**Kick-off: robotic lawn mower**

A consumer garden brand wants a battery mower that looks after a private lawn by itself. We make it under contract, 30,000 a year. It sells in the middle of the market, so cost matters, but not at the expense of safety or a clean cut. Processes and suppliers are open.

**Work**
- Lawns to 1,600 m2, mown once over within 24 hours, charging included.
- No boundary wire. It must also find its way beside house walls and under trees.
- Slopes to 25 degrees: up, down and across.
- It turns on the spot at the lawn's edge.
- It cuts a strip at least 180 mm wide. The owner sets the height by hand, without tools, at least from 25 to 50 mm. Humps must not be scalped.
- 20 V battery, 1.3 hours of mowing on a charge.

**Size**
- Within 750 mm long, 470 mm wide and 310 mm high while mowing, with every moving part at its widest. At most 14 kg.

**Dock**
- The brand's existing dock has two sprung contacts, 108 mm between centres. They come down on the top of the nose 200 to 207 mm above the ground, and supply 3 A.

**Handling and safety**
- IEC 60335-2-107 applies. The blades must stop within 2 seconds when the mower is lifted or someone presses stop.
- The carrying grip takes 125 N upward, the stop control 100 N downward, and the nose a 100 N push from an obstacle.
- It lives outdoors all season and gets hosed down: IPX5.

Please come back with a layout, the options you weighed, and a verdict on each of these points. Tell us plainly where the design is thin.

## Design

## What a 25 degree lawn asks

I plan on 12.5 kg, 123 N. On 25 degrees the slope pulls with 123 x sin 25 = 52 N, and 111 N presses on the ground. I estimate the centre of mass 131 mm up and 127 mm behind the front axle, on a 376 mm wheelbase. Climbing, the front wheels then carry 55 N and the rear 56 N.

| Choice | Option | Result |
|---|---|---|
| Drive | Two driven wheels, two castors | As the uphill pair they carry 55 N: grip 52 / 55 = 0.94, too much for grass |
| | Four driven wheels | Grip 0.47, but a fourth motor, and it scrubs the turf in turns |
| | **Three driven, the rear one steered** | Grip 0.47, turns on the spot |
| Cutter height | One 85 mm swinging arm | 25 mm of height tilts the disc 8 degrees each way: 27 mm across a 180 mm cut |
| | Vertical post | Lifted at the guard's rim, 107 mm out, it jams at friction 0.3 if guided over less than 64 mm; grit makes it worse |
| | **Parallelogram links** | Disc stays level, pivots are plain pins |
| Lift sensing | Tilt sensor alone | Front wheels 150 mm up is asin(150 / 376) = 23.5 degrees, an ordinary slope |
| | **Wheels that drop and open switches** | Open after about 4 mm of drop |

## Three driven wheels

| Axis | Needs | Has |
|---|---|---|
| Wheels together | 52 N of slope and about 12 N of rolling drag | 2 x 3 / 0.105 + 1.8 / 0.065 = 85 N rated |
| Steering | 56 N x 0.8 x 20 mm = 0.9 N m | 2.5 N m |
| Stem bushes | 54 N peak drive at the ground, 540 N on the lower bush | 25 x 12 mm: 1.8 MPa |
| Disc | Grass load, to be tested | 0.2 N m at 2,800 rpm, 59 W |

The 210 mm front wheels have 150:1 planetary gearmotors inside the axle beam. The 130 mm rear wheel is a hub motor in a fork. A worm gearmotor of 70:1 and a 54:18 gear pair turn the fork 95 degrees each way.

Three wheels always touch the ground, so the front axle need not rock for grip. It rocks 8 degrees so that a root first tilts the axle against springs, and so that its angle reveals a lifted front corner. Two springs of 28.2 N/mm, 46 mm from the pivot, give 2 x 28.2 x 46² = 119 N m a radian. The body's weight tips it with only about 8.5, by estimate.

## Knowing that it has been lifted

The axle hangs in a cradle that slides on four legs of the tub. With the nose lifted it drops 6 mm, and a finger opens a switch after 3.4 + 0.8 = 4.2 mm. The fork drops 6 mm in its bushes and opens a second switch. Both are normally closed, in series with one stop switch, in the coil of the relay that feeds the motors. The other stop switch cuts that relay's transistor. A broken coil lead stops the mower too.

## A disc that rides over humps

Three blades swing on a disc and cut a 200 mm circle. The motor hangs on links 85 mm long and 40 mm apart. A finger rests on a helical cam under the height knob: 36 degrees a click, 5 mm, from 20 to 60 mm. The ground can lift the disc off the cam, up to 75 mm. The guard's skirt reaches 9 mm below the blades and acts as a skid. Its front is a comb with gaps of about 9 mm.

## Keeping the hose out

The main electronics lie in one sealed tub without a fan. Fourteen screws squeeze its foam gasket from 4.4 to 3 mm. A rubber bellows joins the moving motor cup to the tub, lip seals guard the wheel shafts and stem, and an O-ring the cam.

## Finding its way and stopping softly

Satellite positioning guides it in the open. A two-lens camera takes over near walls and trees. The antenna sits under the console, away from the motor leads.

The bumper moves 18 mm against 12 to 40 N. Its springs take 0.47 J of the 1.27 J at 0.45 m/s, so the wheels must brake with at least 44 N meanwhile.

## Pieces for 30,000 a year

The volume pays for moulds and dies, so little is machined.

| Pieces | Material | Process and what it asks |
|---|---|---|
| Shell, panels, console, bumper, wheel caps, knob | ASA | Injection moulded; 2.2 to 3 mm walls, draft |
| Console lid, stop key | PC | Injection moulded |
| Tub, its lid, motor cup, guard, front wheels | PP-GF30 | Injection moulded; cored bosses |
| Cradle, links, blade disc, battery hatch | PA6-GF30 | Injection moulded; ribs for stiffness |
| Cam, steering gear | Acetal | Injection moulded |
| Battery case, cell holders | PC-ABS V0 | Injection moulded |
| Axle beam and flanges, fork, motor plate | Aluminium A380 | Die cast; bearing seats and stem finished by cutting |
| Wheel hubs, steering pinion | Sintered steel | Pressed along one axis |
| Link and deck brackets | Galvanised DX51D | Stamped, 1.5 mm |
| Blades | Stainless 420 | Stamped, hardened, ground |
| Pivot strap; pins and blade screws; springs | Stainless 304 | Stamped; cold headed; coiled |
| Charging contacts | Brass C260 | Stamped, nickel plated |
| Blade hub | Aluminium 6061-T6 | Turned, keyway broached |
| Front treads; rear tread; bellows | TPE; natural rubber; EPDM | Overmoulded; pressed; pressed |
| Gasket, hatch foam | Closed-cell foam | Die cut |
| Hub caps | TPU | Injection moulded |
| Cell strips | Copper | Stamped, nickel plated |
| Main, keypad and Hall boards | FR4 | Etched, reflowed |

Motors, cells, camera, receiver, vision computer, switches, bearings, seals and standard screws are bought.

## Leads, assembly and service

The front motor leads run inside the beam and leave near its pivot in a loop, with slack for rock and drop. Their holes are 17 mm, so a fitted plug passes. Four coded M12 plugs join the shell to the tub.

The tub is filled first: boards, bumper, cutter, links and cam. Front axle and fork follow, then lid and leak test, with the battery's box and the vent blanked off, then the shell with eight screws from below. Skirt, grip, knob, wheels, battery and disc come last. For service, the battery is behind a two-screw hatch, and the blades come off from below.

## Verdict on the brief

| Target | Verdict |
|---|---|
| 1,600 m2 in 24 h | 0.45 x 0.2 x 4,680 s = 421 m2 a charge, about 340 with overlap. Five charges; the electronics leave the cells 2.5 of the dock's 3 A, so 5 x (1.3 + 4.6 / 2.5) = about 16 h; to be tested |
| 20 V, 1.3 h | Five cells: 18 V, 21 V full. Motors 3 A, computer, camera and receiver 9 W / 18 V = 0.5 A: 3.5 A x 1.3 h = 4.6 of 5 Ah. Not shown for worn cells, which may need a larger pack; the 3 A is to be tested |
| 25 degree slopes | 64 of 85 N used climbing; tips at about 39 degrees in the worst direction. Grip to be tested |
| Turn on the spot | Met, about the middle of the front axle: the fork needs 90 degrees and has 95 |
| Cut 180 mm; 25 to 50 mm by hand | Met: 200 mm; 20 to 60 mm |
| No scalping | Missed where a hump lifts the disc: the skirt keeps the blades only 9 mm above it, so it must reach deeper. 35 mm of free rise at the 40 mm setting, 15 at the highest; to be tested |
| Size | Met: 680 of 750 mm long, 277 of 310 high with the lid shut; 420 wide, 440 of 470 with the axle fully rocked |
| 14 kg | 12.5 kg is planned, not shown; the pieces' weights must be added up |
| Dock | Met: strips 108 mm apart, sloping from 210 to 197 mm high, past both ends of the dock's 200 to 207 |
| Grip 125 N | 125 x 54 / 22 = 307 N on two screws; to be tested |
| Stop 100 N, nose 100 N | Both end on solid stops; to be tested |
| Blades stopped in 2 s | To be tested; the relay cuts the supply and the driver shorts the windings |
| No wire, IPX5, IEC 60335-2-107 | To be tested |
| Cost | Not costed; pieces and moulds must be priced before release |

Where else it is thin:

- **One front corner lifted:** the other wheel's load keeps the cradle up. The controller must then stop the blades from the axle's angle.
- **Facing down 25 degrees:** only about 7 N holds the fork up (19.5 on the wheel, less 12.4 of its own weight), so hard braking could trip the rear switch. In normal mowing the controller must slow it with less than 7 x 376 / 131 = 20 N beyond the 52 N that holds it on the slope.
- **Bumper struck at an end:** its wing moves up to 26 mm, and the tyre is 27 mm away. Tolerances and flex can use up that 1 mm, so the wing must be shortened.

design.py (build123d, millimetres) builds the pieces and their assembly, and ends with product, the parts list, where each made piece names the folder of its shop programs. Its other words: bodies: what moves as one, the first standing still; joins: how the copies of a body hold; joints: a tree, each at 0 in the pose drawn; lifted: off the floor for this move; stops: copies that meet at the end of a range; loops: pins that close a linkage; couples: gears, screws, belts and cables; followers: pushed along until they touch; rolls: how it runs on the floor; springs: their two ends; cables: drawn only; order: each copy with the way it comes from, and how far; show: about six seconds of the product at work; along: threaded on before the wire is fixed; slings: cloth or cord fast to two bodies; in_place: wound, tied or threaded where it sits; yearly: how many are made in a year; spec: the ratings, loads, sizes and flows of such a product; turn: leaves its place by turning; drives: what moves each axis; tools: tool points with their payload. Part 1 of 5:

FILE: design.py
"""Three-wheel-drive robotic lawn mower. +x is its right, +y its nose, the floor is z = 0."""
import functools
import math

from build123d import *


# Outlines are corners (u, v, radius), anticlockwise; a HALF is the right half of a symmetric one.
# Arcs along the top are (y of the crest, z of the crest, radius).
WALL, THIN, GAP = 3.0, 2.5, 0.4
DRAFT, CORE_DRAFT = math.tan(math.radians(1)), math.tan(math.radians(0.6))
SIDES = (1, -1)
UP, DOWN, RIGHT, LEFT, AHEAD, BACK = (0, 0, 1), (0, 0, -1), (1, 0, 0), (-1, 0, 0), (0, 1, 0), (0, -1, 0)
# Thread-forming screws by diameter: pilot hole, clearance hole, boss
SCREW = {2.9: (2.3, 3.3, 6.0), 3.5: (2.8, 3.9, 7.0), 4.2: (3.3, 4.6, 8.4)}

# Axes
AXLE_Y, WHEEL_R, TRACK, ROCK = 130, 105, 364, 8
STEER_Y, REAR_R, STEER, DROP = -246, 65, 95, 6  # the fork drops when the tail is lifted
DISC_Y, CUT_R = -40, 100  # place of the disc
CUT_LOW, CUT, CUT_HIGH, CUT_FLOAT = 20, 40, 60, 75  # blade heights: lowest, as set, highest, floated up

# Top shell
ROOF, SPINE = (-45, 250, 1060), (-42, 253, 960)
SPINE_X = (88, 104)
HULL_Z, FLANK_X, FLANK_TURN, FLANK_LEAN = 220, 165, 4.5, 1
FLANK = math.tan(math.radians(FLANK_TURN))
HULL_HALF = [(0, -307, 900), (FLANK_X - 297 * FLANK, -297, 22), (FLANK_X + 130 * FLANK, 130, 0), (198, 246, 8), (81, 321, 12)]
HULL_LEAN = [8, FLANK_LEAN, 1, 1.5, 1.5]
CHEEK = [(92, 308, 192), (165, 168, 232), (200, 243, 160)]
ROOF_EDGE, ROOF_SEAM, SEAM = 3, 3.6, (1, 0.6)  # the roof cover's seam lies that far in from the walls; a seam's width and depth
SHELL_HEM = [(-360, 112), (-256, 112), (-224, 41), (100, 37), (110, 149), (360, 139.5)]
ARCH_X, ARCH_R, ARCH_Z, ARCH_WINDOW = 136, 112, 132, (88, 204)  # the window in the roof lies under the fender
RECESS_MOUTH, RECESS_FLOOR = [(86, 133, 8), (104, 240, 0)], [(77, 152, 6), (96, 240, 0)]
RECESS_Y, RECESS_TOP = (-321, -304), 213
GRIP_NOTCH, BROW = [(90, 100, 0), (80, 124, 0)], 3.5

# Side panel and trim, in the plane of the flank: u forward, v up, w out
SIDE = [(-292, 213, 26), (-214, 55, 35), (-120, 52, 500), (-12, 62, 45), (44, 243, 28), (-110, 247, 700)]
BAND_W, PANEL_W, TRIM_W = 13, 27, 39
TRIM_OUT = [(BAND_W + 0.2, 0), (36, 9), (TRIM_W, 11.5)]
TRIM_IN = [(PANEL_W, 22), (33, 21.5), (TRIM_W, 18)]
SCOOP = [([(-257, 195, 6), (-237, 154, 4), (-8, 162, 4), (12, 218, 8), (-108, 222, 500)], PANEL_W),
         ([(-224, 171, 3), (-220, 162, 3), (-20, 169, 3), (-16, 180, 3), (-110, 178, 500)], 14)]
PLATEAU = [([(-235, 151, 4), (-199, 79, 14), (-120, 76, 400), (-31, 84, 22), (-9, 159, 4)], PANEL_W),
           ([(-212, 147, 3), (-183, 83, 10), (-120, 80, 400), (-35, 88, 18), (-15, 154, 3)], 36)]
TRIM_SEATS, TRIM_SEAT_IN = [(0, 0.5), (1, 0.6), (3, 0.5), (4, 0.4), (5, 0.5)], 14.5  # (edge, share of its length)
PANEL_SEATS, PANEL_SEAT_IN = [(0, 0.3), (0, 0.75), (2, 0.5), (3, 0.7), (4, 0.75)], 15.5

# Tail skirt and grip bar
SKIRT_Z = 116
SKIRT_HALF, SKIRT_LEAN = [(0, -339, 900), (154, -327, 32), (166, -175, 0)], [2, 0, 0]
SKIRT_SUNK_HALF = [(0, -342, 900), (152.8, -325.6, 31), (164.8, -175, 0)]
SKIRT_SIDE = [(-350, 43, 0), (-192, 50, 0), (-192, 142, 0), (-266, 140, 6), (-300, 123, 40), (-350, 109, 0)]
SKIRT_SUNK = [(-350, 62, 0), (-244, 63, 10), (-273, 108, 8), (-350, 109, 0)]
TAB_HALF = [(52, 31, 6), (63, 48, 0)]
FUNNEL = [([(54, 54, 9), (99, 124, 0)], -343), ([(49, 78, 7), (73, 124, 0)], -327)]
POCKET = [([(48, 79, 7), (60, 99, 3), (60, 120, 3)], -329), ([(39.5, 94, 5), (47, 103, 3), (47, 119.5, 3)], -305)]
POCKET_FLOOR, GRIP_LIP = ((-317.5, 86), (-306, 115)), (56, -331)  # the floor leans, and the bar's lip is cut back, so that fingers hook up behind it
GRIP_HALF = [(78, 100, 4), (90, 116, 3), (79, 130, 4)]
GRIP_FIELDS, GRIP_FIELD, GRIP_FIELD_Z = 8, (15, 15), 114
GRIP_ARM, SKIRT_ARM, TAIL_Y = (71, 119.5), (96, 109), (-278, -256)  # arms that reach under the tub, (x, top), and their screws
ARM, ARM_END = (14, 16, 1.8), TAIL_Y[1] + 7  # width, depth and wall at their ends

# Fenders
FENDER_PLAN = [(106, 28, 5), (207, 124, 5), (207, 146, 5), (100, 310, 4)]
FENDER_TOP = [(95, 6.6), (152, 10), (215, 6.5)]  # (x, height over the roof)
FENDER_SEATS = [(124, 70), (124, 160), (116, 240)]

# Console, its lid and the stop key
CONSOLE_TOP, CONSOLE_Z = (10, 277, 1050), 250
CONSOLE_HALF = [(0, -284, 400), (55, -279, 10), (71, -150, 600), (78, 60, 300), (63, 222, 6)]
CONSOLE_LEAN = [30, 18, 18, 18, 4]
CONSOLE_SEATS = [(61, -175), (52, 10), (52, 150)]
WELL_HALF, WELL_Z, WELL_LEAN = [(49.5, -226, 6), (55, -26, 2)], 240, 3
HOOD_MOUTH = [(70, 205, 0), (57, 250, 3)]
COVER_SEAM, HOOD_SEAM = [(54, -245, 0), (61, -150, 600), (64, 60, 300), (57, 201, 0)], 200
HINGE_Y, HINGE_R, KNUCKLE_X, HINGE_POST_X, HINGE_PIN, LID_OPEN = -31, 3.5, 44, 27, (38, 26), 120  # pin: its inner end, length
LID_CREASE = [(27, -83, 0), (62, -60, 0)]
KEY_HALF = [(0, -286, 260), (58, -279, 7), (56, -234, 5), (0, -231, 400)]
KEY_TOP, KEY_TRAVEL, KEY_SKIRT, KEY_BEVEL = (-190, 258, 600), 3, 6, (6, [5, 3, 1.5])  # bevel: its height; its width behind, at the sides and in front
KEY_POSTS, KEY_Y, KEY_SEAT_Z, KEY_GUIDE_Z, KEY_POST_Z, KEY_SPRING_Z = 36, -258, 230, 247, 220, 250
STOP_SWITCH_X, STOP_SWITCH, PLUNGER, PLUNGER_STROKE = 21, (13.3, 5.3, 7), (2.2, 3.6), 3.3  # plunger: diameter, height over the case
KEY_FINGER_Z = KEY_SEAT_Z + STOP_SWITCH[2] + PLUNGER[1] + 0.3
LID_REST = (42, -221)  # posts on which the shut lid lies
KEYPAD_Y, KEYPAD, KEYPAD_SEAT, KEYPAD_BOARD_Z = -194, (76, 56), 25, 230
KEYPAD_BOX, KEYPAD_BOX_Z, RIBBON_Y, DRAIN = (44.5, -215.5, -167.5), 221, -174.5, (47, -158)  # half width, from y, to y
RAIN_AT, RAIN_PIN, RAIN_PITCH = (83, -144, 249), 2, 4.6

# Camera, charging contacts and bumper
CAMERA_Z, LENS_X, BEZEL_Y, WINDOW = 237, 32, 212, (92, 23)
BEZEL_HALF, BEZEL_SEAT = [(69.5, 219.4, 1), (58.5, 253.3, 2)], 54
CAMERA_FOOT, ANTENNA_FOOT = (25, 196, 225), (18, 75, 249)
CONTACT_X, CONTACT_W, CONTACT_T = 54, 9, 1.0
CONTACT_Y, CONTACT_Z, CONTACT_SLOPE = (268, 316), 210, 15
CONTACT_FOOT = (256, 194)
CONTACT_TOE, CONTACT_EAR = (309, 176), (9, 4)  # the front foot: its screw's y, its underside; its ear beside the slot: the screw's x, half width
BUMPER_END, WING_RIB_END = 262, 24  # the wings' rear edge, and how far short their ribs end: both clear the treads when the bumper swings
BUMPER_HALF = [(206, BUMPER_END, 0), (205, 266, 8), (88, 341, 30)]
BUMPER_SIDE = [(240, 76, 0), (345, 80, 0), (345, 138, 0), (240, 142, 0)]
BUMP, GUIDE_X, GUIDE_Z, GUIDE_Y = 18, 84, 108, (240, 277, 309)  # travel, guide pins, the ends of their guides and their bosses
GUIDE_W, GUIDE_PLAY, GUIDE_LENGTH, GUIDE_KNURL = 17, (2.4, 0.3), 85, 10  # play across and upward
BUMPER_MAGNET, BUMPER_SENSOR, SENSOR, SENSOR_SEAT = (0, 273.6, 128), (0, 272.5, 137.5), (25.5, 11, 3), 8.5

# Front wheels, about their own axis, z outward from the mid-plane
TYRE_W, TYRE_IN, TYRE_BASE, LUGS = 50, 92, 96, 22
RIM_WEB, RIM_RIBS, HUB_END = 9, 6, -14
CAP_R, CAP_PLAY, CAP_FACE, CAP_FLOOR, HUB_CAP_R = 89, 0.5, 26, 17, 21
CAP_POCKET = [(0, -44, 190), (63, -32, 5), (67, 0, 200), (63, 32, 5), (0, 44, 190)]
CAP_SEATS = (66, [60, 120, 240, 300])  # radius, angles
SHAFT_D, SHAFT_FLATS = 12, 10
WHEEL_HUB, HUB_NECK, HUB_HOLE = (21, 18), 3, 6.6  # steel hub: across its hexagon, diameter and length of its round ends, bolt hole

# Rear wheel
REAR_W, REAR_BASE, REAR_LUGS, HUB_MOTOR_R = 60, 60, 14, 53
HUB_MOTOR_W, REAR_AXLE = 27, (10, 8, 60)  # half width; diameter, across its flats, half length

# Chassis tub and lid
TRAY = [(-108, -290, 20), (108, -290, 20), (108, 278, 22), (-108, 278, 22)]
TRAY_Z, RIM_Z, LID_Z, FLANGE = 153, 172, 175, 6
BAY, BAY_Z, COLLAR_R, COLLAR_Z = (103, -172, 97), 100, 55, 118
LID_DECKS = [(-290, 278, 188), (-290, 97, 212), (-162, 97, 233)]  # from y, to y, top
LID_HUMPS = [(22, -264, -150, 217.5), (40, -21, 28, 245)]  # over the stem's lead and over the links: half width, from y, to y, top
LID_SCREWS = [(118, y) for y in (-170, -70, 30, 130, 235)] + [(55, 288), (109.2, -291.2)]
SHELL_SEATS = [(131, -220, 213), (131, -120, 226), (131, -20, 228), (24, 294, LID_Z + WALL)]
GROMMET_D, PLUG_HOLE, CABLE_D = 10, 17, 4  # a motor's plug, 15.3 across its corners, passes the larger hole
WHEEL_LEAD_X, WHEEL_LEAD_Y, BATTERY_LEAD, BUMPER_LEAD, VENT_AT = 26, AXLE_Y - 19, (38, 203), (34, 265), (-78, -140)
GASKET, GASKET_T = (-3.6, 0.6), 4.4  # from and to an inset of the tray; foam, squeezed by a third
LID_PLUGS = {"camera": (92, 112, 180), "antenna": (-92, 112, 0), "console": (92, 145, -45), "charge": (-92, 145, 0)}  # x, y, the way the lead leaves
SOCKET_D, SOCKET_Z, PLUG_OUTLET, SHELL_LEADS = 12, (-10, 3, 11), (24, 21), (132, 26)  # M12: tail, flange, nose; reach, height; y and diameter of a hole

# Battery: 5 cells in series, 2 in parallel
CELL = (18.4, 65)  # an 18650 in its sleeve
PACK_Y, CELL_PITCH, PACK_Z = 203, 19.5, (68, 152.6)
HOLDER_R, HOLDER_DEEP, HOLDER_T = 10.5, 9, 2  # the tubes round the cells' ends, and the plate behind them
PACK = (2 * CELL_PITCH + HOLDER_R + 0.2, CELL_PITCH / 2 + HOLDER_R + 0.2)  # half sizes of the room for the holders
BOX, HATCH_Z, HATCH_SEATS = 6.2, PACK_Z[0] - 2, [(68, PACK_Y)]  # the box's outside stands that far round this room
STRIP_T, CELL_Z, COVER_Z = 0.2, PACK_Z[0] + 2 + HOLDER_T, PACK_Z[1] - 2
PROTECTION, CONNECTOR, CONNECTOR_FLOAT, FOAM_T = (96, 22, 5), (8, 16), (0.15, 0.5), 3
PROTECTION_Z = CELL_Z + CELL[1] + HOLDER_T
RETURN_TAB = (8.6, 6, 0.5)  # its distance from the cells' middle, width, bend radius
END_TAB, LONG_TAB = HOLDER_T, CELL[1] + HOLDER_T + STRIP_T  # heights of the tabs that rise to the protection board

# Boards
MAIN_BOARD, MAIN_AT, MAIN_SEATS = (190, 100), (0, 202, 164), [(90, -45), (90, 45), (0, -45), (0, 45)]
# Sockets along the main board's rear edge, by x; the others, by (x, y) on the board
PLUGS = {"cutter": -45, "left wheel": -WHEEL_LEAD_X, "axle sensor": -10, "steering encoder": 10, "right wheel": WHEEL_LEAD_X, "rear wheel": 44, "steering": 58}
SOCKETS = {"battery": (2, 4), "charge": (-62, 13), "steering sine": (-74, -38), "steering cosine": (-74, -29), "lift switch": (79, 22), "front lift switch": (70, 16), "console": (79, 6), "vision": (79, -24)}
MOTOR_PLUGS, PEG = ("cutter", "left wheel", "right wheel", "rear wheel"), (3, 2.35, 4.68)  # Micro-Fit 3.0 pegs: hole, x from the middle, from the edge
KEYPAD_BOARD, KEYPAD_PLUG_Y, HALL_BOARD, HALL_SEAT, BOARD_T = (60, 34), -9.5, (32, 16), 12, 1.6
AXLE_HALL, STEER_HALL, SENSOR_Z = (44, AXLE_Y, 164), (33, (225, 315)), 175  # round the stem: radius, and two angles 90 apart
MODULE, MODULE_SEAT, MODULE_AT = (56, 70), (24, 31), (68, 54, 112)  # vision computer on the right, RTK receiver on the left

# Front axle, about its own middle
BEAM = [(10, 19), (120, 26.5), (122, 30), (138, 30.5), (138.3, 38), (144, 38)]  # (x, radius)
BEAM_COLLAR = [(119.6, 26), (119.9, 33), (122.3, 33), (122.4, 29.5)]
GATE_PAD = 0.2  # flats on the castings' rims, for their gates
BEAM_END, BEAM_BORE, FLANGE_BOLTS, GEARBOX_BOLTS, BEAM_LEAD_Z = 144, 26, 33, 18, 22
PIVOT_D, BUSH_D, PIVOT_FACE, ROCK_STOP_X = 10, 12, 20.8, 98
AXLE_SPRING_X, AXLE_SPRING_Z, AXLE_SPRING_D, SPRING_WELL_Z, AXLE_MAGNET_Z, SADDLE_Z = 46, -23, 30, 56, 27, WHEEL_R - 22.5
STRAP_R, STRAP_RISE, STRAP_T, STRAP_W, STRAP_FOOT, STRAP_BOLT = 22, 10, 2.5, 18, (32, -36, -20), (9, -28)
CRADLE, CRADLE_Z, CRADLE_SEATS = (92, 30), 63, [(66, 87), (66, 164)]
CRADLE_RIB_Y, WELL_DRAIN = 18, 12
LEG_R, LEG_TIP = (4.2, 4.4, 6), 15.5  # a leg under the tub: radii at its end, under its shoulder and over it; the shoulder's height
SLEEVE_Z, SLEEVE_PLAY, SLEEVE_WALL = (90, 130), 0.4, 1.8  # the cradle's sleeves on those legs: rear and front top, play all round, wall at the top
CRADLE_WASHER = (4.3, 12, 1)
FRONT_LIFT_AT, FRONT_LIFT_LEAD, LIFT_FINGER_W, LIFT_GAP = (40, 91, 82), (35, 77), 10, 3.4  # the front lift switch, its grommet, the cradle's finger and its height over the plunger
LIFT_FINGER_Z = FRONT_LIFT_AT[2] + STOP_SWITCH[2] + PLUNGER[1] + LIFT_GAP
FLANGE_T, FLANGE_BEARING, FLANGE_TOP, FLANGE_SEAT, BORING_STOCK = 4, 8, 22, 23.99, 0.5
PIVOT_PIN = (PIVOT_D, 2 * (STRAP_R + STRAP_T) + 5, 15, 3, 8, 2 * (STRAP_R + STRAP_T) + 0.3, 1.1)  # diameter, length, head, its height, groove, its place and width
GEARBOX, WHEEL_MOTOR, SHAFT_END = (42, 47), (36, 45), TRACK / 2 - BEAM_END + RIM_WEB - 1

# Steering
STEM_SIZE, STEM_PLAY = 25, 0.2  # the size of its bushes, seal and circlip; the stem is turned under it, as the bushes close in their moulded seats
STEM_D, STEM_BORE, STEM_FLATS, CROWN_Z, STEM_TOP = STEM_SIZE - STEM_PLAY, 17, 22, 144, 206
FORK_X, FORK_T, FORK_W, LEAD_RIB = 41, 4.5, 44, 4.5
THRUST, THRUST_Z = (26, 44, 1.5), 150  # the washer on the fork's collar
STEM_BUSH, BUSH_FLANGE, STEM_SEAL = (28, 12), (35, 1.5), (32, 4)  # outside diameter, length
TOWER_Z, TOWER_R = (THRUST_Z + THRUST[2], 184.5), 17.5
LOWER_BUSH_Z = TOWER_Z[0] + STEM_SEAL[1] + 0.5
MODULE_M, GEAR_TEETH, PINION_TEETH, BACKLASH = 1.25, 54, 18, 0.3
GEAR_Z, GEAR_HUB, GEAR_RIM, PINION_Z = TOWER_Z[1] + BUSH_FLANGE[1] + DROP, 10, (-3, 5), (185.5, 197)  # the hub's foot and length; the teeth, from that foot
PINION_Y = STEER_Y + MODULE_M * (GEAR_TEETH + PINION_TEETH) / 2
RING_MAGNET, MAGNET_KEY = (50, 58, 4), (3, 1)
STOP_R, STOP_LUG, STOP_Z = (18.5, 23), 20, (184.7, 187.7)  # steering stops: radii, half angle of the gear's lug, heights between which they meet
LIFT_AT, LIFT_SEAT = (30.6, 20), 10  # the lift switch under the gear's rim: radius, angle
STEER_EARS, STEER_EAR_Z, STEER_PILOT = [(-22, 0), (20, 22)], 166.5, 12
CLIP_Z, CLIP_GROOVE = GEAR_Z + GEAR_HUB + 0.1, (23.9, 1.3)  # DIN 471 for a shaft of 25
TOWER_RIBS = [(0, 106), (35, 54), (145, 54), (180, 106), (225, 59), (270, 42.5), (315, 59)]  # angle, reach
STEER_CASE, STEER_CAN = (159, 180), (28, 38, 171)  # the steering motor: its gear case's heights; diameter, length, height
# What the two ties round the fork's lead lie on: half outlines across the right leg, (x, y), and across the crown, (z, y)
LEG_TIE, CROWN_TIE = (105, [(44.85, 21.05), (40.1, 21.05), (35.55, 5.6)]), (24, [(148.55, 20.2), (143.95, 20.2), (139.45, 6.4)])

# Cutter; heights as set to 40
DISC_R, BLADE, BLADE_T, BLADE_EYE = 84, (35, 18), 0.6, 8
BLADE_R = CUT_R - BLADE[0] + BLADE_EYE
DISH_Z, HUB_BOLTS, MOTOR_SHAFT, SHAFT_SHOULDER = 39, 16, 8, 10
KEY, KEYWAY = (2, 10), (1.2, 1, 2.04)  # DIN 6885 for a shaft of 8: its depth in the shaft and in the hub, and the hub's width D10
HUB = [(6, DISH_Z - 2), (6, DISH_Z), (22, DISH_Z), (22, DISH_Z + 6), (10, DISH_Z + 6), (10, DISH_Z + 14)]  # (radius, z)
SHAFT_TIP, KEY_Z = HUB[0][1] + 0.5, HUB[-1][1] - KEY[1] - 1
BLADE_BEVEL, BLADE_HOLE = 20, 6.3
BLADE_SCREW = [(0, -3.6), (5, -3.6), (5.5, -3.1), (5.5, -1.1), (3, -1.1), (3, 0)]  # head and shoulder, (radius, z)
BLADE_SCREW_LENGTH, BLADE_SCREW_SLOT = 7, (1.2, 1.2)
INSERT, INSERT_FLANGE, INSERT_RELIEF = (5.6, 8), (7.9, 1), 1.5  # the relief clears the run-out of the screw's thread
PLATE_R, PLATE_Z, PLATE_BOSS, CUP_Z, CUP_R, MOTOR_BOLTS = 60, (54.5, 57.5), 35, (58.5, 148), 32, 19
GUARD_R, BRIM_R, BRIM_Z, SKID_Z, GUARD_BOLTS = 107, 121, CUT + 7.5, CUT - 9, 55
COMB_TEETH, COMB_PITCH = 19, 11
CUP_SEATS, DECK_LEAD_Y = [(19, 33.5), (19, -33.5)], -8
MOTOR_FACE, CUTTER_MOTOR = CUP_Z[0] + WALL, (57, 55)
BELLOWS = [(25.6, 58.15), (35, 58.15), (47, 65), (36, 72), (49, 79), (37, 86), (50, 93), (38, 100), (50, 106.5), (40, 112.5), (49, COLLAR_Z + 0.65), (COLLAR_R + 1, COLLAR_Z + 0.65)]
BELLOWS_T, LIP_T = 1.0, 1.3
LIP_BEAD, BEAD_SQUEEZE = (2, 3), 0.7  # on the upper lip: its width, and its height over the tub's collar
RING_R, RING_RIM, RING_Z = (50, 59), 6, COLLAR_Z + LIP_BEAD[1] - BEAD_SQUEEZE
RING_BOLTS, RING_SCREWS = 60, 8

# Float and height setting
LINK, LINK_Y, LINK_Z, PIN_D, PIN_LENGTH = 85, 78, (159, 199), 6, 65
CHEEK_X, SHEET, BRACKET_Z, BRACKET_SEATS = 30, 1.5, 133, [(16, 58), (16, 82)]
CLEVIS_PIN = (PIN_D, PIN_LENGTH, 10, 2, 5, 2 * CHEEK_X + 0.3, 0.75)
GUIDE_PIN = (PIN_D, GUIDE_LENGTH, *CLEVIS_PIN[2:])
LINK_EYE = (18, CHEEK_X - SHEET - 0.3, 12)  # from x, to x, diameter
FRAME_CHEEK = [(50, BRACKET_Z - 1, 0), (90, BRACKET_Z - 1, 0), (90, BRACKET_Z + 6, 0), (85, LINK_Z[1] + 6.5, 6), (71, LINK_Z[1] + 6.5, 6), (50, BRACKET_Z + 6, 0)]  # (y, z)
DECK_PIN_Y = LINK_Y - LINK - DISC_Y
DECK_FLANGE = (-38, CUP_Z[1] + 10)  # each cheek runs back as a low flange past the cup's rear screws: its end and its top
DECK_CHEEK = [(DECK_FLANGE[0], CUP_Z[1] - 1, 0), (42, CUP_Z[1] - 1, 0), (42, CUP_Z[1] + 6, 0), (40, LINK_Z[1] + 6.5, 6), (26, LINK_Z[1] + 6.5, 6), (6, DECK_FLANGE[1], 8), (*DECK_FLANGE, 3)]
KNOB_Y, KNOB_R, KNOB_Z, KNOB_HOLE, CAM_STEP = -132, 27, (241, 258), 20, 36  # 5 mm of height a step
CAM_Z, CAM_R, RAMP_R, CAM_SHAFT, FOLLOWER = (113, 224.7), 19, 30, 17.6, (24, 140, 5)  # follower: radius on the cam, tip height, tip radius
CAM_SEAT, CAM_LEAD_IN, CAM_BOSS_Z = (CAM_SHAFT + 3.2, 3), (20, 1.5, 0.5), CAM_Z[1] + 0.3  # the O-ring's seat in the lid: diameter, length; its lead-in (ISO 3601-2): angle, length, edge radius
CAM_COLLAR_R, CAM_COLLAR_Z = CAM_SEAT[0] / 2 - 0.3, CAM_BOSS_Z + CAM_LEAD_IN[1]  # the cam's collar keeps the O-ring above the lead-in
CAM_RING_Z = CAM_COLLAR_Z + CAM_SEAT[1] / 2
FOLLOWER_Y = KNOB_Y + FOLLOWER[0] - DISC_Y
DECK_PLATE = [(FOLLOWER[2], FOLLOWER_Y + 6, 0), (25, DECK_FLANGE[0] - 2, 4), (25, DECK_FLANGE[0], 0)]  # right edge, (x, y)
CAM_PITCH = 5 * 360 / CAM_STEP
CAM_TURN = (CUT_HIGH - CUT) * 360 / CAM_PITCH
RAMP_SPAN = CAM_TURN + 18
RAMP_Z = FOLLOWER[1] + FOLLOWER[2] - FOLLOWER[2] * math.hypot(1, CAM_PITCH / (2 * math.pi * (FOLLOWER[0] - SHEET / 2)))  # under the follower, as set
KNOB_STOP_T = 2.8
CAM_TOP, CAM_STUB = 252, (10, 8)  # the stub for the knob: diameter, across its flats
DETENT_R, DETENT_Z, NOTCH, BALL, BALL_SEAT = 17, 252.5, 2, 5, 1.5  # notch: half width; seat: the spring's end under the ball's centre


# ---------------------------------------------------------------- outlines and drafted bodies

FRONT = Plane((0, 0, 0), x_dir=(1, 0, 0), z_dir=(0, -1, 0))  # u = x, v = z, w = -y
PROFILE = Plane.YZ  # u = y, v = z, w = x
FLANK_PLANE = Plane((FLANK_X + HULL_Z * DRAFT / math.cos(math.radians(FLANK_TURN)), 0, 0), x_dir=(FLANK, 1, 0),
                    z_dir=Vector(1, -FLANK, 0).normalized() + Vector(0, 0, DRAFT))


def tan(degrees):
    return math.tan(math.radians(degrees))


def polar(radius, degrees):
    return radius * math.cos(math.radians(degrees)), radius * math.sin(math.radians(degrees))


def whole(half):
    """The symmetric outline of which this is the right half."""
    return half + [(-u, v, r) for u, v, r in reversed(half) if u]


def oblong(u0, u1, v0, v1, radius):
    return [(u0, v0, radius), (u1, v0, radius), (u1, v1, radius), (u0, v1, radius)]


def moved_in(corners, inset):
    """The outline with its edges moved inward, by one amount or one for each edge."""
    count = len(corners)
    insets = inset if isinstance(inset, list) else [inset] * count
    points = [Vector(*c[:2]) for c in corners]
    ways = [(points[(k + 1) % count] - points[k]).normalized() for k in range(count)]
    out = []
    for k, corner in enumerate(corners):
        a, b, before, after = ways[k - 1], ways[k], insets[k - 1], insets[k]
        turn = a.cross(b).Z
        point = points[k] + (b * before - a * after) / turn
        radius = corner[2] if len(corner) > 2 else 0
        out.append((point.X, point.Y, radius and max(radius - math.copysign(1, turn) * (before + after) / 2, 0.5)))
    return out


def thickened(line, thickness):
    """The section of a wall that lies to the right of an open line (u, v, radius)."""
    points = [Vector(*p[:2]) for p in line]
    ways = [(b - a).normalized() for a, b in zip(points, points[1:])]
    back = []
    for point, corner, a, b in zip(points, line, ways[:1] + ways, ways + ways[-1:]):
        middle = (a + b).normalized()
        moved = point + Vector(middle.Y, -middle.X) * (thickness / middle.dot(a))
        back.append((moved.X, moved.Y, corner[2] and corner[2] + math.copysign(thickness, a.cross(b).Z)))
    return back + line[::-1]


def outline(corners, level=0, inset=0, plane=Plane.XY):
    """A closed wire of lines and corner arcs at a level above the plane."""
    corners = moved_in(corners, inset)
    points = [Vector(u, v, level) for u, v, _ in corners]
    stops = []
    for k, point in enumerate(points):
        a, b = (points[k - 1] - point).normalized(), (points[(k + 1) % len(points)] - point).normalized()
        half, radius = math.radians(a.get_angle(b)) / 2, corners[k][2]
        reach = radius / math.tan(half)
        stops.append((point + a * reach, point + (a + b).normalized() * (radius / math.sin(half) - radius), point + b * reach))
    edges = []
    for k, stop in enumerate(stops):
        if corners[k][2]:
            edges.append(Edge.make_three_point_arc(*map(plane.from_local_coords, stop)))
        edges.append(Edge.make_line(plane.from_local_coords(stop[2]), plane.from_local_coords(stops[(k + 1) % len(stops)][0])))
    return Wire(edges)


def stack(corners, levels, plane=Plane.XY):
    """A drafted body: one outline lofted through levels (w, inset), its straight walls kept as true planes."""
    loft = Solid.make_loft([outline(corners, w, inset, plane) for w, inset in levels], ruled=True)
    flat = [face for face in loft.faces() if face.geom_type == GeomType.BSPLINE and face.is_planar]
    return Solid(Shell([Face(face.outer_wire()) if face in flat else face for face in loft.faces()]))


def prism(corners, w0, w1, plane=Plane.XY, inset=0):
    return Solid.extrude(Face(outline(corners, w0, inset, plane)), plane.z_dir * (w1 - w0))


def leaning(half, leans, at, z0, z1, inset=0):
    """A body on a symmetric plan (given at height at), each wall leaning inward by its own angle."""
    leans = leans + leans[-2::-1] + ([] if half[0][0] == 0 else leans[-1:])
    return stack(whole(half), [(z, [(z - at) * tan(a) + inset * math.hypot(1, tan(a)) for a in leans]) for z in (z0, z1)])


def turned(profile, at=(0, 0, 0), way=(0, 0, 1)):
    """A body of revolution from points (radius, height), standing at a point."""
    return Solid.revolve(Face(Wire.make_polygon([(r, 0, h) for r, h in profile])), 360, Axis.Z).moved(Plane(at, z_dir=way).location)


def rod(diameter, start, end, at=(0, 0, 0), way=(0, 0, 1), taper=0.0):
    """A cylinder, or a cone whose radius changes by taper for each millimetre from start toward end."""
    return turned([(0, start), (diameter / 2, start), (diameter / 2 + taper * abs(end - start), end), (0, end)], at, way)


def boss(size, at, length, way=(0, 0, 1)):
    """A screw boss from its end face back to its wall."""
    return rod(SCREW[size][2], 0, length, at, way, CORE_DRAFT)


def pilot(size, at, depth, way=(0, 0, 1)):
    """The cored hole of a screw boss, with its lead-in."""
    r = SCREW[size][0] / 2
    return turned([(0, -0.5), (r + 0.4, -0.5), (r + 0.4, 0), (r, 0.6), (r - depth * CORE_DRAFT, depth), (0, depth)], at, way)


def height(arc, y):
    return arc[1] - arc[2] + math.sqrt(arc[2] ** 2 - (y - arc[0]) ** 2)


def arched(arc, section, domed=False):
    """All that lies under a cross-section [(x, rise)], of lines or one dome, swept along one of the top's arcs."""
    y, z, radius = arc
    top = [(x, y, z + rise) for x, rise in section]
    sides = Wire.make_polygon([top[-1], (section[-1][0], y, z - 300), (section[0][0], y, z - 300), top[0]], close=False)
    rim = Wire([*sides.edges(), *([Edge.make_three_point_arc(*top)] if domed else Wire.make_polygon(top, close=False).edges())])
    axis = Axis((0, y, z - radius), RIGHT)
    return Solid.revolve(Face(rim).rotate(axis, -30), 60, axis)


def under(arc, rise=0):
    return arched(arc, [(-260, rise), (260, rise)])


def along(corners, edge, share, inset):
    """A point on an edge of the inset outline."""
    moved = moved_in(corners, inset)
    a, b = moved[edge], moved[(edge + 1) % len(moved)]
    return a[0] + (b[0] - a[0]) * share, a[1] + (b[1] - a[1]) * share


def both(points):
    return [(side * x, *rest) for side in SIDES for x, *rest in points]


def deck_z(x, y):
    """Height of the shell's top."""
    return max(height(ROOF, y), height(SPINE, y) if abs(x) < SPINE_X[0] else 0)


def flip(shape):
    return shape.mirror(Plane.YZ)


# ---------------------------------------------------------------- the skin

def spine(inset=0):
    return arched(SPINE, [(-SPINE_X[1], -5 - inset), (-SPINE_X[0], -inset), (SPINE_X[0], -inset), (SPINE_X[1], -5 - inset)])


@functools.cache
def deck(inset=0):
    """All that lies under the shell's top."""
    return under(ROOF, -inset).fuse(spine(inset)).clean()


def hull_walls(inset=0):
    return leaning(HULL_HALF, HULL_LEAN, HULL_Z, -10, 262, inset)


def brow(inset=0):
    """The swelling of the tail behind the grip bar."""
    (x0, z0, _), (x1, z1, _) = GRIP_HALF[1:]
    edge = whole([(x0 + (x0 - x1) * 1.5, z0 - (z1 - z0) * 1.5, 0), (x1, z1, 5)])
    return stack(edge, [(300, inset - 9), (328, inset + 2)], FRONT) & hull_walls(inset - BROW)


@functools.cache
def hull(inset=0):
    """The shell's outer body, or the room inside it."""
    a, b, c = map(Vector, CHEEK)
    cheek = Plane(a, z_dir=(b - a).cross(c - a)).offset(-inset)
    corner = prism(oblong(-300, 300, -300, 300, 0), 0, 200, cheek)
    mouth, floor = (outline(whole(half), -y - inset / 2, -inset * 0.7, FRONT) for half, y in zip((RECESS_MOUTH, RECESS_FLOOR), RECESS_Y))
    deep = outline(whole(RECESS_FLOOR), -RECESS_Y[1] - 15, 1 - inset * 0.7, FRONT)
    recess_floor = leaning(HULL_HALF, [1.5, *HULL_LEAN[1:]], RECESS_TOP, 100, 262, inset + 0.6)
    with BuildPart() as body:
        add(hull_walls(inset))
        add(under(ROOF, -inset), mode=Mode.INTERSECT)
        if not inset:
            fillet(body.faces().sort_by(SortBy.AREA).filter_by(GeomType.CYLINDER)[-1].edges(), ROOF_EDGE)
        add([corner, flip(corner)], mode=Mode.SUBTRACT)
        add(spine(inset) & prism(oblong(-110, 110, -280, 250, 0), 200, 270))
        add(Solid.make_loft([mouth, floor, deep], ruled=True) - recess_floor, mode=Mode.SUBTRACT)
        add(brow(inset))
    return body.part


def arch(grow=0):
    """Room for the right wheel over the whole rock of the axle."""
    r = ARCH_R + grow
    bow = prism([(AXLE_Y - r - 5, -20, 0), (AXLE_Y + r + 5, -20, 0), (AXLE_Y + r - 2, ARCH_Z + r, r - 1), (AXLE_Y - r + 2, ARCH_Z + r, r - 1)], ARCH_X - grow, 300, PROFILE)
    return bow.fuse(prism(oblong(*ARCH_WINDOW, ARCH_Z, 270, 0), ARCH_X - grow, 300, PROFILE, -grow)).clean()


def below_hem(rise=0):
    hem = [(-360, -20), (360, -20), *((y, z + rise) for y, z in reversed(SHELL_HEM))]
    return prism(hem, -300, 300, PROFILE).fuse(prism(whole(GRIP_NOTCH), 280, 360, FRONT, -rise)).clean()


def band(inset=0, reach=BAND_W):
    """The collar on the right flank that carries the side trim; it is drawn straight sideways."""
    lean = DRAFT * (-1 if inset >= WALL else 1)
    return Solid.make_loft([outline(SIDE, BAND_W, inset + x * lean, FLANK_PLANE).translate((x, 0, 0)) for x in (-29, reach - BAND_W)], ruled=True)


def well(inset=0, top=290):
    return leaning(WELL_HALF, [-WELL_LEAN] * 2, WELL_Z, WELL_Z + inset, top, inset)


def shell_opening(grow=0):
    return prism(whole(WELL_HALF), 225, 270, inset=-THIN - 1 - grow)


def cover_seats():
    """Where the fenders' and the console's bosses stand in the shell: (x, y, z)."""
    return [(x, y, round(deck_z(x, y)) - 4) for x, y in both(FENDER_SEATS + CONSOLE_SEATS)]


def contact_line():
    """The charging contact's outer face: rear foot, rear leg, run, front leg and front foot, as (y, z)."""
    (y0, y1), foot_z, (toe_y, toe_z) = CONTACT_Y, CONTACT_FOOT[1], CONTACT_TOE
    return [(CONTACT_FOOT[0] - 6, foot_z), (y0 - (CONTACT_Z - foot_z) * tan(CONTACT_SLOPE), foot_z), (y0, CONTACT_Z),
            (y1, CONTACT_Z - (y1 - y0) * tan(CONTACT_SLOPE)), (y1, toe_z), (toe_y - CONTACT_EAR[1], toe_z)]


def contact_seats(x):
    """Where a contact's two feet lie on their bosses."""
    return [(x, *CONTACT_FOOT), (x + CONTACT_EAR[0], CONTACT_TOE[0], CONTACT_TOE[1] + CONTACT_T)]


def contact_fins(x):
    """The two cheeks between which a contact lies."""
    _, heel, rear, front, *_ = contact_line()
    side = [(heel[0] - 3, 185, 0), (front[0] + 0.3, 175, 0), (front[0] - 0.3, front[1] - 0.6, 3), (rear[0], rear[1] - 0.6, 3)]
    cheeks = stack(oblong(x - CONTACT_W / 2 - 2.2, x + CONTACT_W / 2 + 2.2, 240, 325, 0), [(170, -0.6), (215, 0.2)])
    return (cheeks & prism(side, x - 20, x + 20, PROFILE)) - hull(WALL / 2)


def contact_slot(x):
    return stack(oblong(x - CONTACT_W / 2 - 0.2, x + CONTACT_W / 2 + 0.2, contact_line()[1][0] - 0.6, CONTACT_Y[1] + 0.2, 0), [(178, 0), (215, -0.4)])


def flank_holes(side):
    return [rod(4.2, -WALL - 0.7, 1, on_flank(side, u, v).position, (side, 0, 0)) for u, v in side_boss_places(PANEL_SEATS, PANEL_SEAT_IN)]


def cover_cups():
    return [rod(SCREW[2.9][2] + 0.5, 0, 10, seat, taper=DRAFT) for seat in cover_seats()]


def key_guides():
    return [rod(6.4, KEY_POST_Z - 1, KEY_GUIDE_Z + 1, at, taper=CORE_DRAFT) for at in both([(KEY_POSTS, KEY_Y, 0)])]


def seam(corners, arc):
    """A groove in one of the top's arcs, inside an outline."""
    return prism(corners, 200, 290) - prism(corners, 200, 290, inset=SEAM[0]) - under(arc, -SEAM[1])


def make_top_shell():
    collar = band() - band(WALL, BAND_W + 1) - hull(WALL / 2)
    skin = hull(WALL / 2)
    key_posts = both([(KEY_POSTS, KEY_Y, 0)])
    feet = both([CAMERA_FOOT, ANTENNA_FOOT])
    contacts = contact_seats(CONTACT_X) + contact_seats(-CONTACT_X)
    with BuildPart() as shell:
        add(hull())
        add([collar, flip(collar), contact_fins(CONTACT_X), contact_fins(-CONTACT_X)])
        add(hull(WALL), mode=Mode.SUBTRACT)
        add([below_hem(), arch(), flip(arch()), shell_opening()], mode=Mode.SUBTRACT)
        add(seam(moved_in(whole(HULL_HALF), ROOF_SEAM), ROOF) & prism(oblong(-220, 220, -350, ARCH_WINDOW[0] - 2, 0), 200, 290), mode=Mode.SUBTRACT)
        # bosses for the chassis and the contacts, cups for the fenders' and the console's bosses
        add([boss(4.2, seat, 30) & skin for seat in both(SHELL_SEATS)] + [boss(2.9, seat, 20) & skin for seat in contacts]
            + [rod(10.6, -THIN, 12, seat, taper=DRAFT) & skin for seat in cover_seats()])
        # guides of the stop key, seats of its switches, of the rain sensor, the camera and the antenna
        add([turned([(0, KEY_POST_Z), (6.4, KEY_POST_Z), (6.6, KEY_SEAT_Z - 3), (6.5, KEY_SEAT_Z), (5, KEY_SEAT_Z), (4.75, KEY_GUIDE_Z), (0, KEY_GUIDE_Z)], at) for at in key_posts]
            + [prism(oblong(-28.5, 28.5, KEY_Y - 4, KEY_Y + 4, 1), KEY_SEAT_Z - 3, KEY_SEAT_Z), turned([(0, -6), (7, -6), (7.1, -3), (7, 0), (0, 0)], RAIN_AT)]
            + [turned([(0, -7), (4.4, -7), (4.5, -3), (4.4, 0), (0, 0)], at) for at in feet])
        add([pilot(4.2, seat, height(ROOF, seat[1]) - seat[2] - THIN) for seat in both(SHELL_SEATS)] + [pilot(2.9, seat, 9.2) for seat in contacts]
            + cover_cups() + [rod(SCREW[2.9][1], -4, 1, seat) for seat in cover_seats()]
            + key_guides() + [rod(3.4, -8, 1, at) for at in feet] + [rod(10, -8, 1, RAIN_AT)]
            + [rod(SHELL_LEADS[1], 225, 260, (0, SHELL_LEADS[0], 0))]
            + [contact_slot(x) for x in (CONTACT_X, -CONTACT_X)] + flank_holes(1) + flank_holes(-1), mode=Mode.SUBTRACT)
    return shell.part


def side_boss_places(seats, inset):
    return [along(SIDE, edge, share, inset) for edge, share in seats]


def trim_room(inset):
    """The hollow behind the trim's face."""
    outer = stack(SIDE, [(BAND_W - 1, inset - 0.3), (36 - inset * 0.6, 9 + inset * 0.8), (TRIM_W - inset, 11.5 + inset * 0.4)])
    return outer - stack(SIDE, [(PANEL_W, 22 - inset * 0.9), (33 - inset * 0.3, 21.5 - inset * 0.9), (TRIM_W - inset, 18 - inset * 0.5)])


def make_side_trim(side=1):
    places = side_boss_places(TRIM_SEATS, TRIM_SEAT_IN)
    with BuildPart() as trim:
        add(stack(SIDE, TRIM_OUT))
        add(stack(SIDE, TRIM_IN), mode=Mode.SUBTRACT)
        add(trim_room(THIN), mode=Mode.SUBTRACT)
        add([boss(2.9, (u, v, PANEL_W), TRIM_W - PANEL_W - 2) for u, v in places])
        add([pilot(2.9, (u, v, PANEL_W), TRIM_W - PANEL_W - THIN) for u, v in places], mode=Mode.SUBTRACT)
        if side < 0:
            mirror(about=Plane.YZ, mode=Mode.REPLACE)
    return trim.part


def panel_body(inset, edge):
    """All that lies behind the side panel's face: a plate with a scoop above and a plateau below."""
    with BuildPart() as body:
        add(prism(SIDE, -20, PANEL_W - inset, inset=edge))
        add(Solid.make_loft([outline(corners, w - inset, inset / 2) for corners, w in PLATEAU], ruled=True))
        add(Solid.make_loft([outline(corners, w - inset, -inset / 2) for corners, w in SCOOP], ruled=True), mode=Mode.SUBTRACT)
    return body.part


def make_side_panel(side=1):
    places = side_boss_places(PANEL_SEATS, PANEL_SEAT_IN)
    with BuildPart() as panel:
        add(panel_body(0, 8.5))
        add(panel_body(THIN, 0), mode=Mode.SUBTRACT)
        add([boss(3.5, (u, v, 0), PANEL_W - 1) for u, v in places])
        add([pilot(3.5, (u, v, 0), PANEL_W - THIN) for u, v in places], mode=Mode.SUBTRACT)
        with Locations(*((u, v, PANEL_W) for u, v in side_boss_places(TRIM_SEATS, TRIM_SEAT_IN))):
            Hole(SCREW[2.9][1] / 2, 5)
        if side < 0:
            mirror(about=Plane.YZ, mode=Mode.REPLACE)
    return panel.part


def fender_body(inset=0):
    plan = stack(FENDER_PLAN, [(150, inset - 1.6), (270, inset + 0.5)])
    return plan & arched(ROOF, [(x, rise - inset) for x, rise in FENDER_TOP], domed=True)


def make_fender(side=1):
    seats = [s for s in cover_seats() if s[:2] in FENDER_SEATS]
    with BuildPart() as fender:
        add(fender_body())
        fillet(fender.faces().sort_by(Axis.Z)[-1].edges(), 2)
        add([fender_body(THIN), under(ROOF, 0.2)], mode=Mode.SUBTRACT)
        add([boss(2.9, seat, 20) & fender_body(THIN / 2) for seat in seats])
        add([pilot(2.9, seat, 9) for seat in seats], mode=Mode.SUBTRACT)
        if side < 0:
            mirror(about=Plane.YZ, mode=Mode.REPLACE)
    return fender.part


def skirt_walls(inset=0, half=SKIRT_HALF):
    return leaning(half, SKIRT_LEAN, SKIRT_Z, 10, 160, inset)

def grip_hollow(sections, inset=0):
    """The funnel under the grip bar, or the finger pocket behind it."""
    lean = 1.2 if sections is FUNNEL else 1.05
    hollow = Solid.make_loft([outline(whole(half), -y - inset * k, -inset * lean, FRONT) for k, (half, y) in enumerate(sections)], ruled=True)
    if sections is FUNNEL:
        return hollow
    (y0, z0), (y1, z1) = POCKET_FLOOR
    return hollow - prism(oblong(-100, 100, -100, 100, 0), inset, 60, Plane((0, y0, z0), z_dir=(0, z1 - z0, y0 - y1)))


def skirt_body(inset=0):
    """The skirt's outer body, or the room inside it, which is open below and in front."""
    side = moved_in(SKIRT_SIDE, [-40, -10, inset, inset, inset, 0] if inset else [-20, 0, 0, 0, 0, 0])
    with BuildPart() as body:
        add(skirt_walls(inset))
        add(prism(side, -200, 200, PROFILE), mode=Mode.INTERSECT)
        if not inset:
            fillet(ShapeList(e for e in body.edges() if e.bounding_box().min.Z > 105 and e.bounding_box().size.Z < 30 and e.center().Y < -200
                             and not (abs(e.center().X) < 1 and e.center().Y > -330)), 3)
        add(grip_hollow(FUNNEL, inset), mode=Mode.SUBTRACT)
    return body.part


def skirt_hem(rise=0):
    """All that lies below the skirt's lower edge; a tab in the middle shields the rear wheel."""
    (y0, z0, _), (y1, z1, _) = SKIRT_SIDE[:2]
    below = prism([(y0, 0), (y1 + 30, 0), (y1 + 30, z1 + rise + 1), (y0, z0 + rise)], -200, 200, PROFILE)
    return below - stack(whole(TAB_HALF), [(w, [lean + rise] * 3 + [rise]) for w, lean in ((300, -0.5), (355, 0.5))], FRONT)


def grip_walls(inset=0, front=300):
    return stack(whole(GRIP_HALF), [(front, inset - (325 - front) * DRAFT), (350, inset + 25 * DRAFT)], FRONT)


def skirt_clearances(grow=0):
    """What the shell, its collars and the grip bar take out of the skirt."""
    collar = band(-GAP - 0.3 - grow, 30)
    shell = hull_walls(-GAP - grow) & prism(oblong(-200, 200, -350, -150, 0), 105, 170)
    return [collar, flip(collar), shell, grip_walls(-GAP - grow, 310), brow(-GAP - grow) & prism(oblong(-120, 120, -350, -280, 0), 105, 170)]


def arm_seats(arm, under=False):
    """Where the screws pass the upper or the lower face of a pair of tail arms."""
    x, top = arm
    return both([(x, y, top - ARM[2] - (ARM_END - y) * CORE_DRAFT if under else top + (ARM_END - y) * CORE_DRAFT) for y in TAIL_Y])


def arm_holes(arm):
    return [rod(SCREW[4.2][1], -ARM[1], 3.5, seat) for seat in arm_seats(arm, under=True)]


def tail_arms(arm):
    """Two channels, open below, that reach forward under the tub's towers."""
    (x, top), (width, depth, wall), grow = arm, ARM, (ARM_END + 345) * CORE_DRAFT
    outer = stack(oblong(x - width / 2, x + width / 2, top - depth, top, 0), [(-ARM_END, 0), (345, -grow)], FRONT)
    inner = stack(oblong(x - width / 2 + wall, x + width / 2 - wall, top - depth - 5, top - wall, 0), [(-ARM_END, 0), (345, grow)], FRONT)
    return [outer - inner, flip(outer - inner)]


def make_tail_skirt():
    with BuildPart() as skirt:
        add(skirt_body())
        add(prism(SKIRT_SUNK, -200, 200, PROFILE) - skirt_walls(0, SKIRT_SUNK_HALF), mode=Mode.SUBTRACT)
        add([skirt_body(WALL), skirt_hem()], mode=Mode.SUBTRACT)
        add(skirt_clearances(), mode=Mode.SUBTRACT)
        add(grip_hollow(POCKET, WALL) - grip_hollow(FUNNEL, WALL / 2) - grip_walls(-GAP, 324.5))
        add(grip_hollow(POCKET), mode=Mode.SUBTRACT)
        add([arm & skirt_walls(WALL / 2) for arm in tail_arms(SKIRT_ARM)])
        add(arm_holes(SKIRT_ARM), mode=Mode.SUBTRACT)
    return skirt.part


def grip_body(inset=0):
    return grip_walls(inset) & skirt_walls(inset - 1)


def grip_notch():
    """The room for fingers in the bar's lower lip."""
    return stack(oblong(-GRIP_LIP[0], GRIP_LIP[0], 70, 110, 0), [(-GRIP_LIP[1], 0), (320, -2)], FRONT)


def make_grip_bar():
    width, tall = GRIP_FIELD
    fields = [prism(oblong(x - width / 2, x + width / 2, GRIP_FIELD_Z - tall / 2, GRIP_FIELD_Z + tall / 2, 1), 320, 350, FRONT)
              for x in ((k - (GRIP_FIELDS - 1) / 2) * (width + 2) for k in range(GRIP_FIELDS))]
    with BuildPart() as bar:
        add(grip_body())
        fillet(ShapeList(e for e in bar.edges() if e.bounding_box().max.Y < -325 and (e.bounding_box().size.Z < 25)), 1.5)
        add([field - skirt_walls(-0.5) for field in fields], mode=Mode.SUBTRACT)  # fields for the warning signs
        add([grip_body(WALL), hull_walls(-GAP - BROW), prism([(-325, 90), (-290, 90), (-290, 122), (-325, 121)], -100, 100, PROFILE)], mode=Mode.SUBTRACT)
        add(grip_notch(), mode=Mode.SUBTRACT)
        add([arm & skirt_walls(0.5) for arm in tail_arms(GRIP_ARM)])
        add(arm_holes(GRIP_ARM), mode=Mode.SUBTRACT)
    return bar.part


@functools.cache
def console_body(inset=0):
    with BuildPart() as body:
        add(leaning(CONSOLE_HALF, CONSOLE_LEAN, CONSOLE_Z, 200, 280, inset))
        add(under(CONSOLE_TOP, -inset), mode=Mode.INTERSECT)
        if inset < 1:
            fillet(body.faces().filter_by(GeomType.CYLINDER).sort_by(SortBy.AREA)[-1].edges(), 3 - inset)
    return body.part


def hood_mouth(grow=0):
    return prism(whole(HOOD_MOUTH), -240, -BEZEL_Y - 3 + grow, FRONT, -grow)


def key_window(grow=0):
    return stack(whole(KEY_HALF), [(215, KEY_SKIRT - 0.6 - grow), (265, KEY_SKIRT - 1.4 - grow)])


HINGE_Z = round(height(CONSOLE_TOP, HINGE_Y) - HINGE_R, 1)


def hinge_bores(diameter, start):
    return [rod(diameter, start, 82, (0, HINGE_Y, HINGE_Z), (side, 0, 0)) for side in SIDES]


def hinge_posts(inset=0):
    """The console's two knuckles, which rise from the well's floor into notches of the lid, or the cores in them."""
    plan = oblong(HINGE_POST_X + 0.4, KNUCKLE_X - 0.4, HINGE_Y - HINGE_R, HINGE_Y + 14, 1)
    post = stack(plan, [(z, inset + (z - HINGE_Z) * CORE_DRAFT) for z in (WELL_Z - 1 - inset, HINGE_Z + HINGE_R + 1)])
    post = post & under(CONSOLE_TOP, -inset) if inset else post
    return [post, flip(post)]


def make_console():
    seats = [s for s in cover_seats() if (abs(s[0]), s[1]) in CONSOLE_SEATS]
    board_seats = both([(KEYPAD_SEAT, KEYPAD_Y, KEYPAD_BOARD_Z)])
    with BuildPart() as console:
        add(console_body())
        add(console_body(THIN) - well(-THIN), mode=Mode.SUBTRACT)
        add(deck(-0.2) - well(-THIN), mode=Mode.SUBTRACT)
        add([well().cut(*hinge_posts()), *hinge_posts(THIN), hood_mouth(), key_window()], mode=Mode.SUBTRACT)
        add([seam(whole(COVER_SEAM), CONSOLE_TOP), prism(oblong(-90, 90, HOOD_SEAM, HOOD_SEAM + SEAM[0], 0), 200, 290) - console_body(SEAM[1])], mode=Mode.SUBTRACT)
        add([boss(2.9, seat, 40) & console_body(THIN / 2) for seat in seats] + [boss(2.9, seat, 9) for seat in board_seats])
        add([pilot(2.9, seat, 8 if seat[1] < 0 else 21) for seat in seats] + [pilot(2.9, seat, 8.5) for seat in board_seats], mode=Mode.SUBTRACT)
        add([rod(4, 20, -1, (x, y, WELL_Z), taper=DRAFT) & under(CONSOLE_TOP, -THIN) for x, y in both([LID_REST])])
        add([rod(KNOB_HOLE, -5, 5, (0, KNOB_Y, WELL_Z)), prism(oblong(-7.5, 7.5, RIBBON_Y - 1.5, RIBBON_Y + 1.5, 1), WELL_Z - 5, WELL_Z + 1)], mode=Mode.SUBTRACT)  # the keypad seals its ribbon's slot
        add([rod(5, -5, 1, (x, y, WELL_Z)) for x, y in both([DRAIN])], mode=Mode.SUBTRACT)
        add(box_tongue())
        add(rod(9, DETENT_Z - 0.8, WELL_Z - 1, (0, KNOB_Y + DETENT_R, 0), taper=CORE_DRAFT))
        add(rod(BALL + 0.3, WELL_Z, DETENT_Z, (0, KNOB_Y + DETENT_R, 0), taper=CORE_DRAFT), mode=Mode.SUBTRACT)
        add(hinge_bores(2.9, HINGE_PIN[0] - 0.5), mode=Mode.SUBTRACT)
        # a tick for each 5 mm of cutting height round the knob
        add([prism(oblong(KNOB_R + 2, KNOB_R + 7, -0.6, 0.6, 0), WELL_Z - 0.4, WELL_Z + 1).rotate(Axis.Z, 90 + k * CAM_STEP).translate((0, KNOB_Y, 0))
             for k in range(-4, 5)], mode=Mode.SUBTRACT)
    return console.part


def box_plan():
    x, y0, y1 = KEYPAD_BOX
    return oblong(-x, x, y0, y1, 3.5)


def box_room(inset):
    floor = KEYPAD_BOX_Z + inset * 0.8
    return stack(box_plan(), [(z, inset + (BOX_LEAD[2] - z) * CORE_DRAFT) for z in (floor, WELL_Z - THIN)])


def box_tongue():
    """A low frame under the well's floor, which places the keypad box and makes a shear joint with its rim."""
    low, high = WELL_Z - THIN - 1.5, WELL_Z - THIN + 0.5
    return stack(box_plan(), [(low, THIN + 0.05), (high, THIN - 0.1)]) - stack(box_plan(), [(low, THIN + 1.3), (high, THIN + 1.4)])


BOX_LEAD = (KEYPAD_BOX[0], KEYPAD_Y + KEYPAD_PLUG_Y, KEYPAD_BOX_Z + 8)


def box_hole():
    return rod(GROMMET_D, -THIN - 0.3, 1, BOX_LEAD, RIGHT)


def make_keypad_box():
    """It is welded under the well's floor, and shuts the keypad board in."""
    with BuildPart() as box:
        add(box_room(0))
        add([box_room(THIN), box_hole()], mode=Mode.SUBTRACT)
    return box.part


def make_console_lid():
    edge = well(0.5) & prism(oblong(-70, 70, -240, HINGE_Y, 0), 230, 290)
    end, r = WELL_HALF[1][0] + 0.6, HINGE_R
    knuckle = [(HINGE_Y - r, HINGE_Z - r, r - 0.1), (HINGE_Y + r, HINGE_Z - r, r - 0.1), (HINGE_Y + r + 0.1, HINGE_Z + 6, 0), (HINGE_Y - r - 0.1, HINGE_Z + 6, 0)]
    with BuildPart() as lid:
        add([edge, prism(oblong(-KNUCKLE_X - 8, KNUCKLE_X + 8, HINGE_Y - 5, HINGE_Y + 5, 1), 240, 290)])
        add(under(CONSOLE_TOP), mode=Mode.INTERSECT)
        add(under(CONSOLE_TOP, -THIN), mode=Mode.SUBTRACT)
        add([stack(knuckle, [(side * KNUCKLE_X, 0), (side * end, 0)], PROFILE) & under(CONSOLE_TOP) for side in SIDES])
        add(hinge_bores(3.25, KNUCKLE_X - 0.5), mode=Mode.SUBTRACT)
        add([prism(oblong(*sorted((side * HINGE_POST_X, side * KNUCKLE_X)), HINGE_Y - 7, HINGE_Y + 7, 1), 240, 290) for side in SIDES], mode=Mode.SUBTRACT)
        add(seam(whole(LID_CREASE + [(LID_CREASE[1][0], 0, 0)]), CONSOLE_TOP), mode=Mode.SUBTRACT)
        add(rod(24, 230, 290, (0, WELL_HALF[0][1] - 7, 0)), mode=Mode.SUBTRACT)  # finger notch
    return lid.part


def key_body(inset=0):
    (high, widths), z = KEY_BEVEL, height(KEY_TOP, KEY_Y)
    top = Plane((0, KEY_Y, z), x_dir=RIGHT, z_dir=(0, KEY_Y - KEY_TOP[0], z - KEY_TOP[1] + KEY_TOP[2]))
    bevel = stack([(x, y - KEY_Y, r) for x, y, r in whole(KEY_HALF)], [(w, [inset * 1.2 + 1 + b * (1 + w / high) for b in widths + widths[::-1]]) for w in (-30, 1)], top)
    return stack(whole(KEY_HALF), [(225, inset - 0.7), (262, inset + 1.2)]) & under(KEY_TOP, -inset) & bevel


def make_stop_key():
    skirt = stack(whole(KEY_HALF), [(225, KEY_SKIRT + 0.2), (262, KEY_SKIRT - 0.4)]) - stack(whole(KEY_HALF), [(224, KEY_SKIRT + 2), (263, KEY_SKIRT + 2.6)])
    with BuildPart() as key:
        add(key_body())
        fillet(key.faces().filter_by(GeomType.CYLINDER).sort_by(SortBy.AREA)[-1].edges(), 1)
        add([key_body(THIN), under(CONSOLE_TOP, KEY_TRAVEL)], mode=Mode.SUBTRACT)
        add((skirt & key_body(1)) - under(CONSOLE_TOP, -7))
        add([boss(2.9, (x, KEY_Y, KEY_POST_Z), 40) & under(KEY_TOP, -1) for x in (KEY_POSTS, -KEY_POSTS)])
        # a grid of ribs, whose outer crossings press the stop switches
        ribs = [oblong(6.8 - KEY_POSTS, KEY_POSTS - 6.8, KEY_Y - 1, KEY_Y + 1, 0)] + [oblong(x - 1, x + 1, KEY_Y - 30, KEY_Y + 30, 0) for x in (-STOP_SWITCH_X, 0, STOP_SWITCH_X)]
        add([stack(rib, [(KEY_FINGER_Z, 0.1), (262, -0.15)]) & key_body(1.2) & prism(whole(KEY_HALF), 225, 262, inset=KEY_SKIRT + 1) for rib in ribs])
        add([turned([(4.9, 0), (6.4, 0), (6.5, 6), (4.8, 6)], (x, KEY_Y, KEY_SPRING_Z)) & under(KEY_TOP, -1) for x in (KEY_POSTS, -KEY_POSTS)])  # spring seats
        add([pilot(2.9, (x, KEY_Y, KEY_POST_Z), 26) for x in (KEY_POSTS, -KEY_POSTS)], mode=Mode.SUBTRACT)
    return key.part


def stadium(length, width):
    return oblong(-length / 2, length / 2, -width / 2, width / 2, width / 2 - 0.5)


def bezel_body(inset=0, edge=0):
    """All that lies behind the bezel's face, z forward; the window lies in a recess."""
    plate = prism([(x, z - CAMERA_Z, r) for x, z, r in whole(BEZEL_HALF)], -12, THIN - inset, inset=edge)
    return plate - stack(stadium(*WINDOW), [(-0.5 - inset * 0.8, -0.3 - inset * 0.7), (THIN + 1, -1.3 - inset * 0.7)])


def make_camera_bezel():
    seats = both([(BEZEL_SEAT, 0, -8)])
    with BuildPart() as bezel:
        add(bezel_body())
        add(bezel_body(THIN, -2), mode=Mode.SUBTRACT)
        add([boss(2.9, seat, 9) for seat in seats])
        add([pilot(2.9, seat, 8.3) for seat in seats], mode=Mode.SUBTRACT)
        with BuildSketch(Plane.XY.offset(-4)):
            with Locations((LENS_X, 0), (-LENS_X, 0)):
                Circle(8.3)
            RectangleRounded(6, 9, 1)
        extrude(amount=5, mode=Mode.SUBTRACT)
    return bezel.part


def make_rain_sensor():
    with BuildPart() as base:
        with BuildSketch(Plane.XZ):
            Polygon((0, -3.4), (4.5, -3.4), (4.85, -2.9), (4.9, 0), (7, 0), (6.8, 2), (5.8, 3), (0, 3), align=None)
        revolve(axis=Axis.Z)
        with Locations((0, RAIN_PITCH / 2, 3), (0, -RAIN_PITCH / 2, 3)):
            Hole(RAIN_PIN / 2 + 0.04)
    return base.part


def contact_face():
    return [(*point, radius) for point, radius in zip(contact_line(), (0, 1, 2 + CONTACT_T, 2 + CONTACT_T, 1 + CONTACT_T, 0))]


def contact_ear(y):
    """The outline of the front foot's ear, round a screw at y."""
    x, half = CONTACT_EAR
    return [(CONTACT_W / 2, y - half, 0), (x + half, y - half, 2), (x + half, y + half, 2), (CONTACT_W / 2, y + half, 0)]
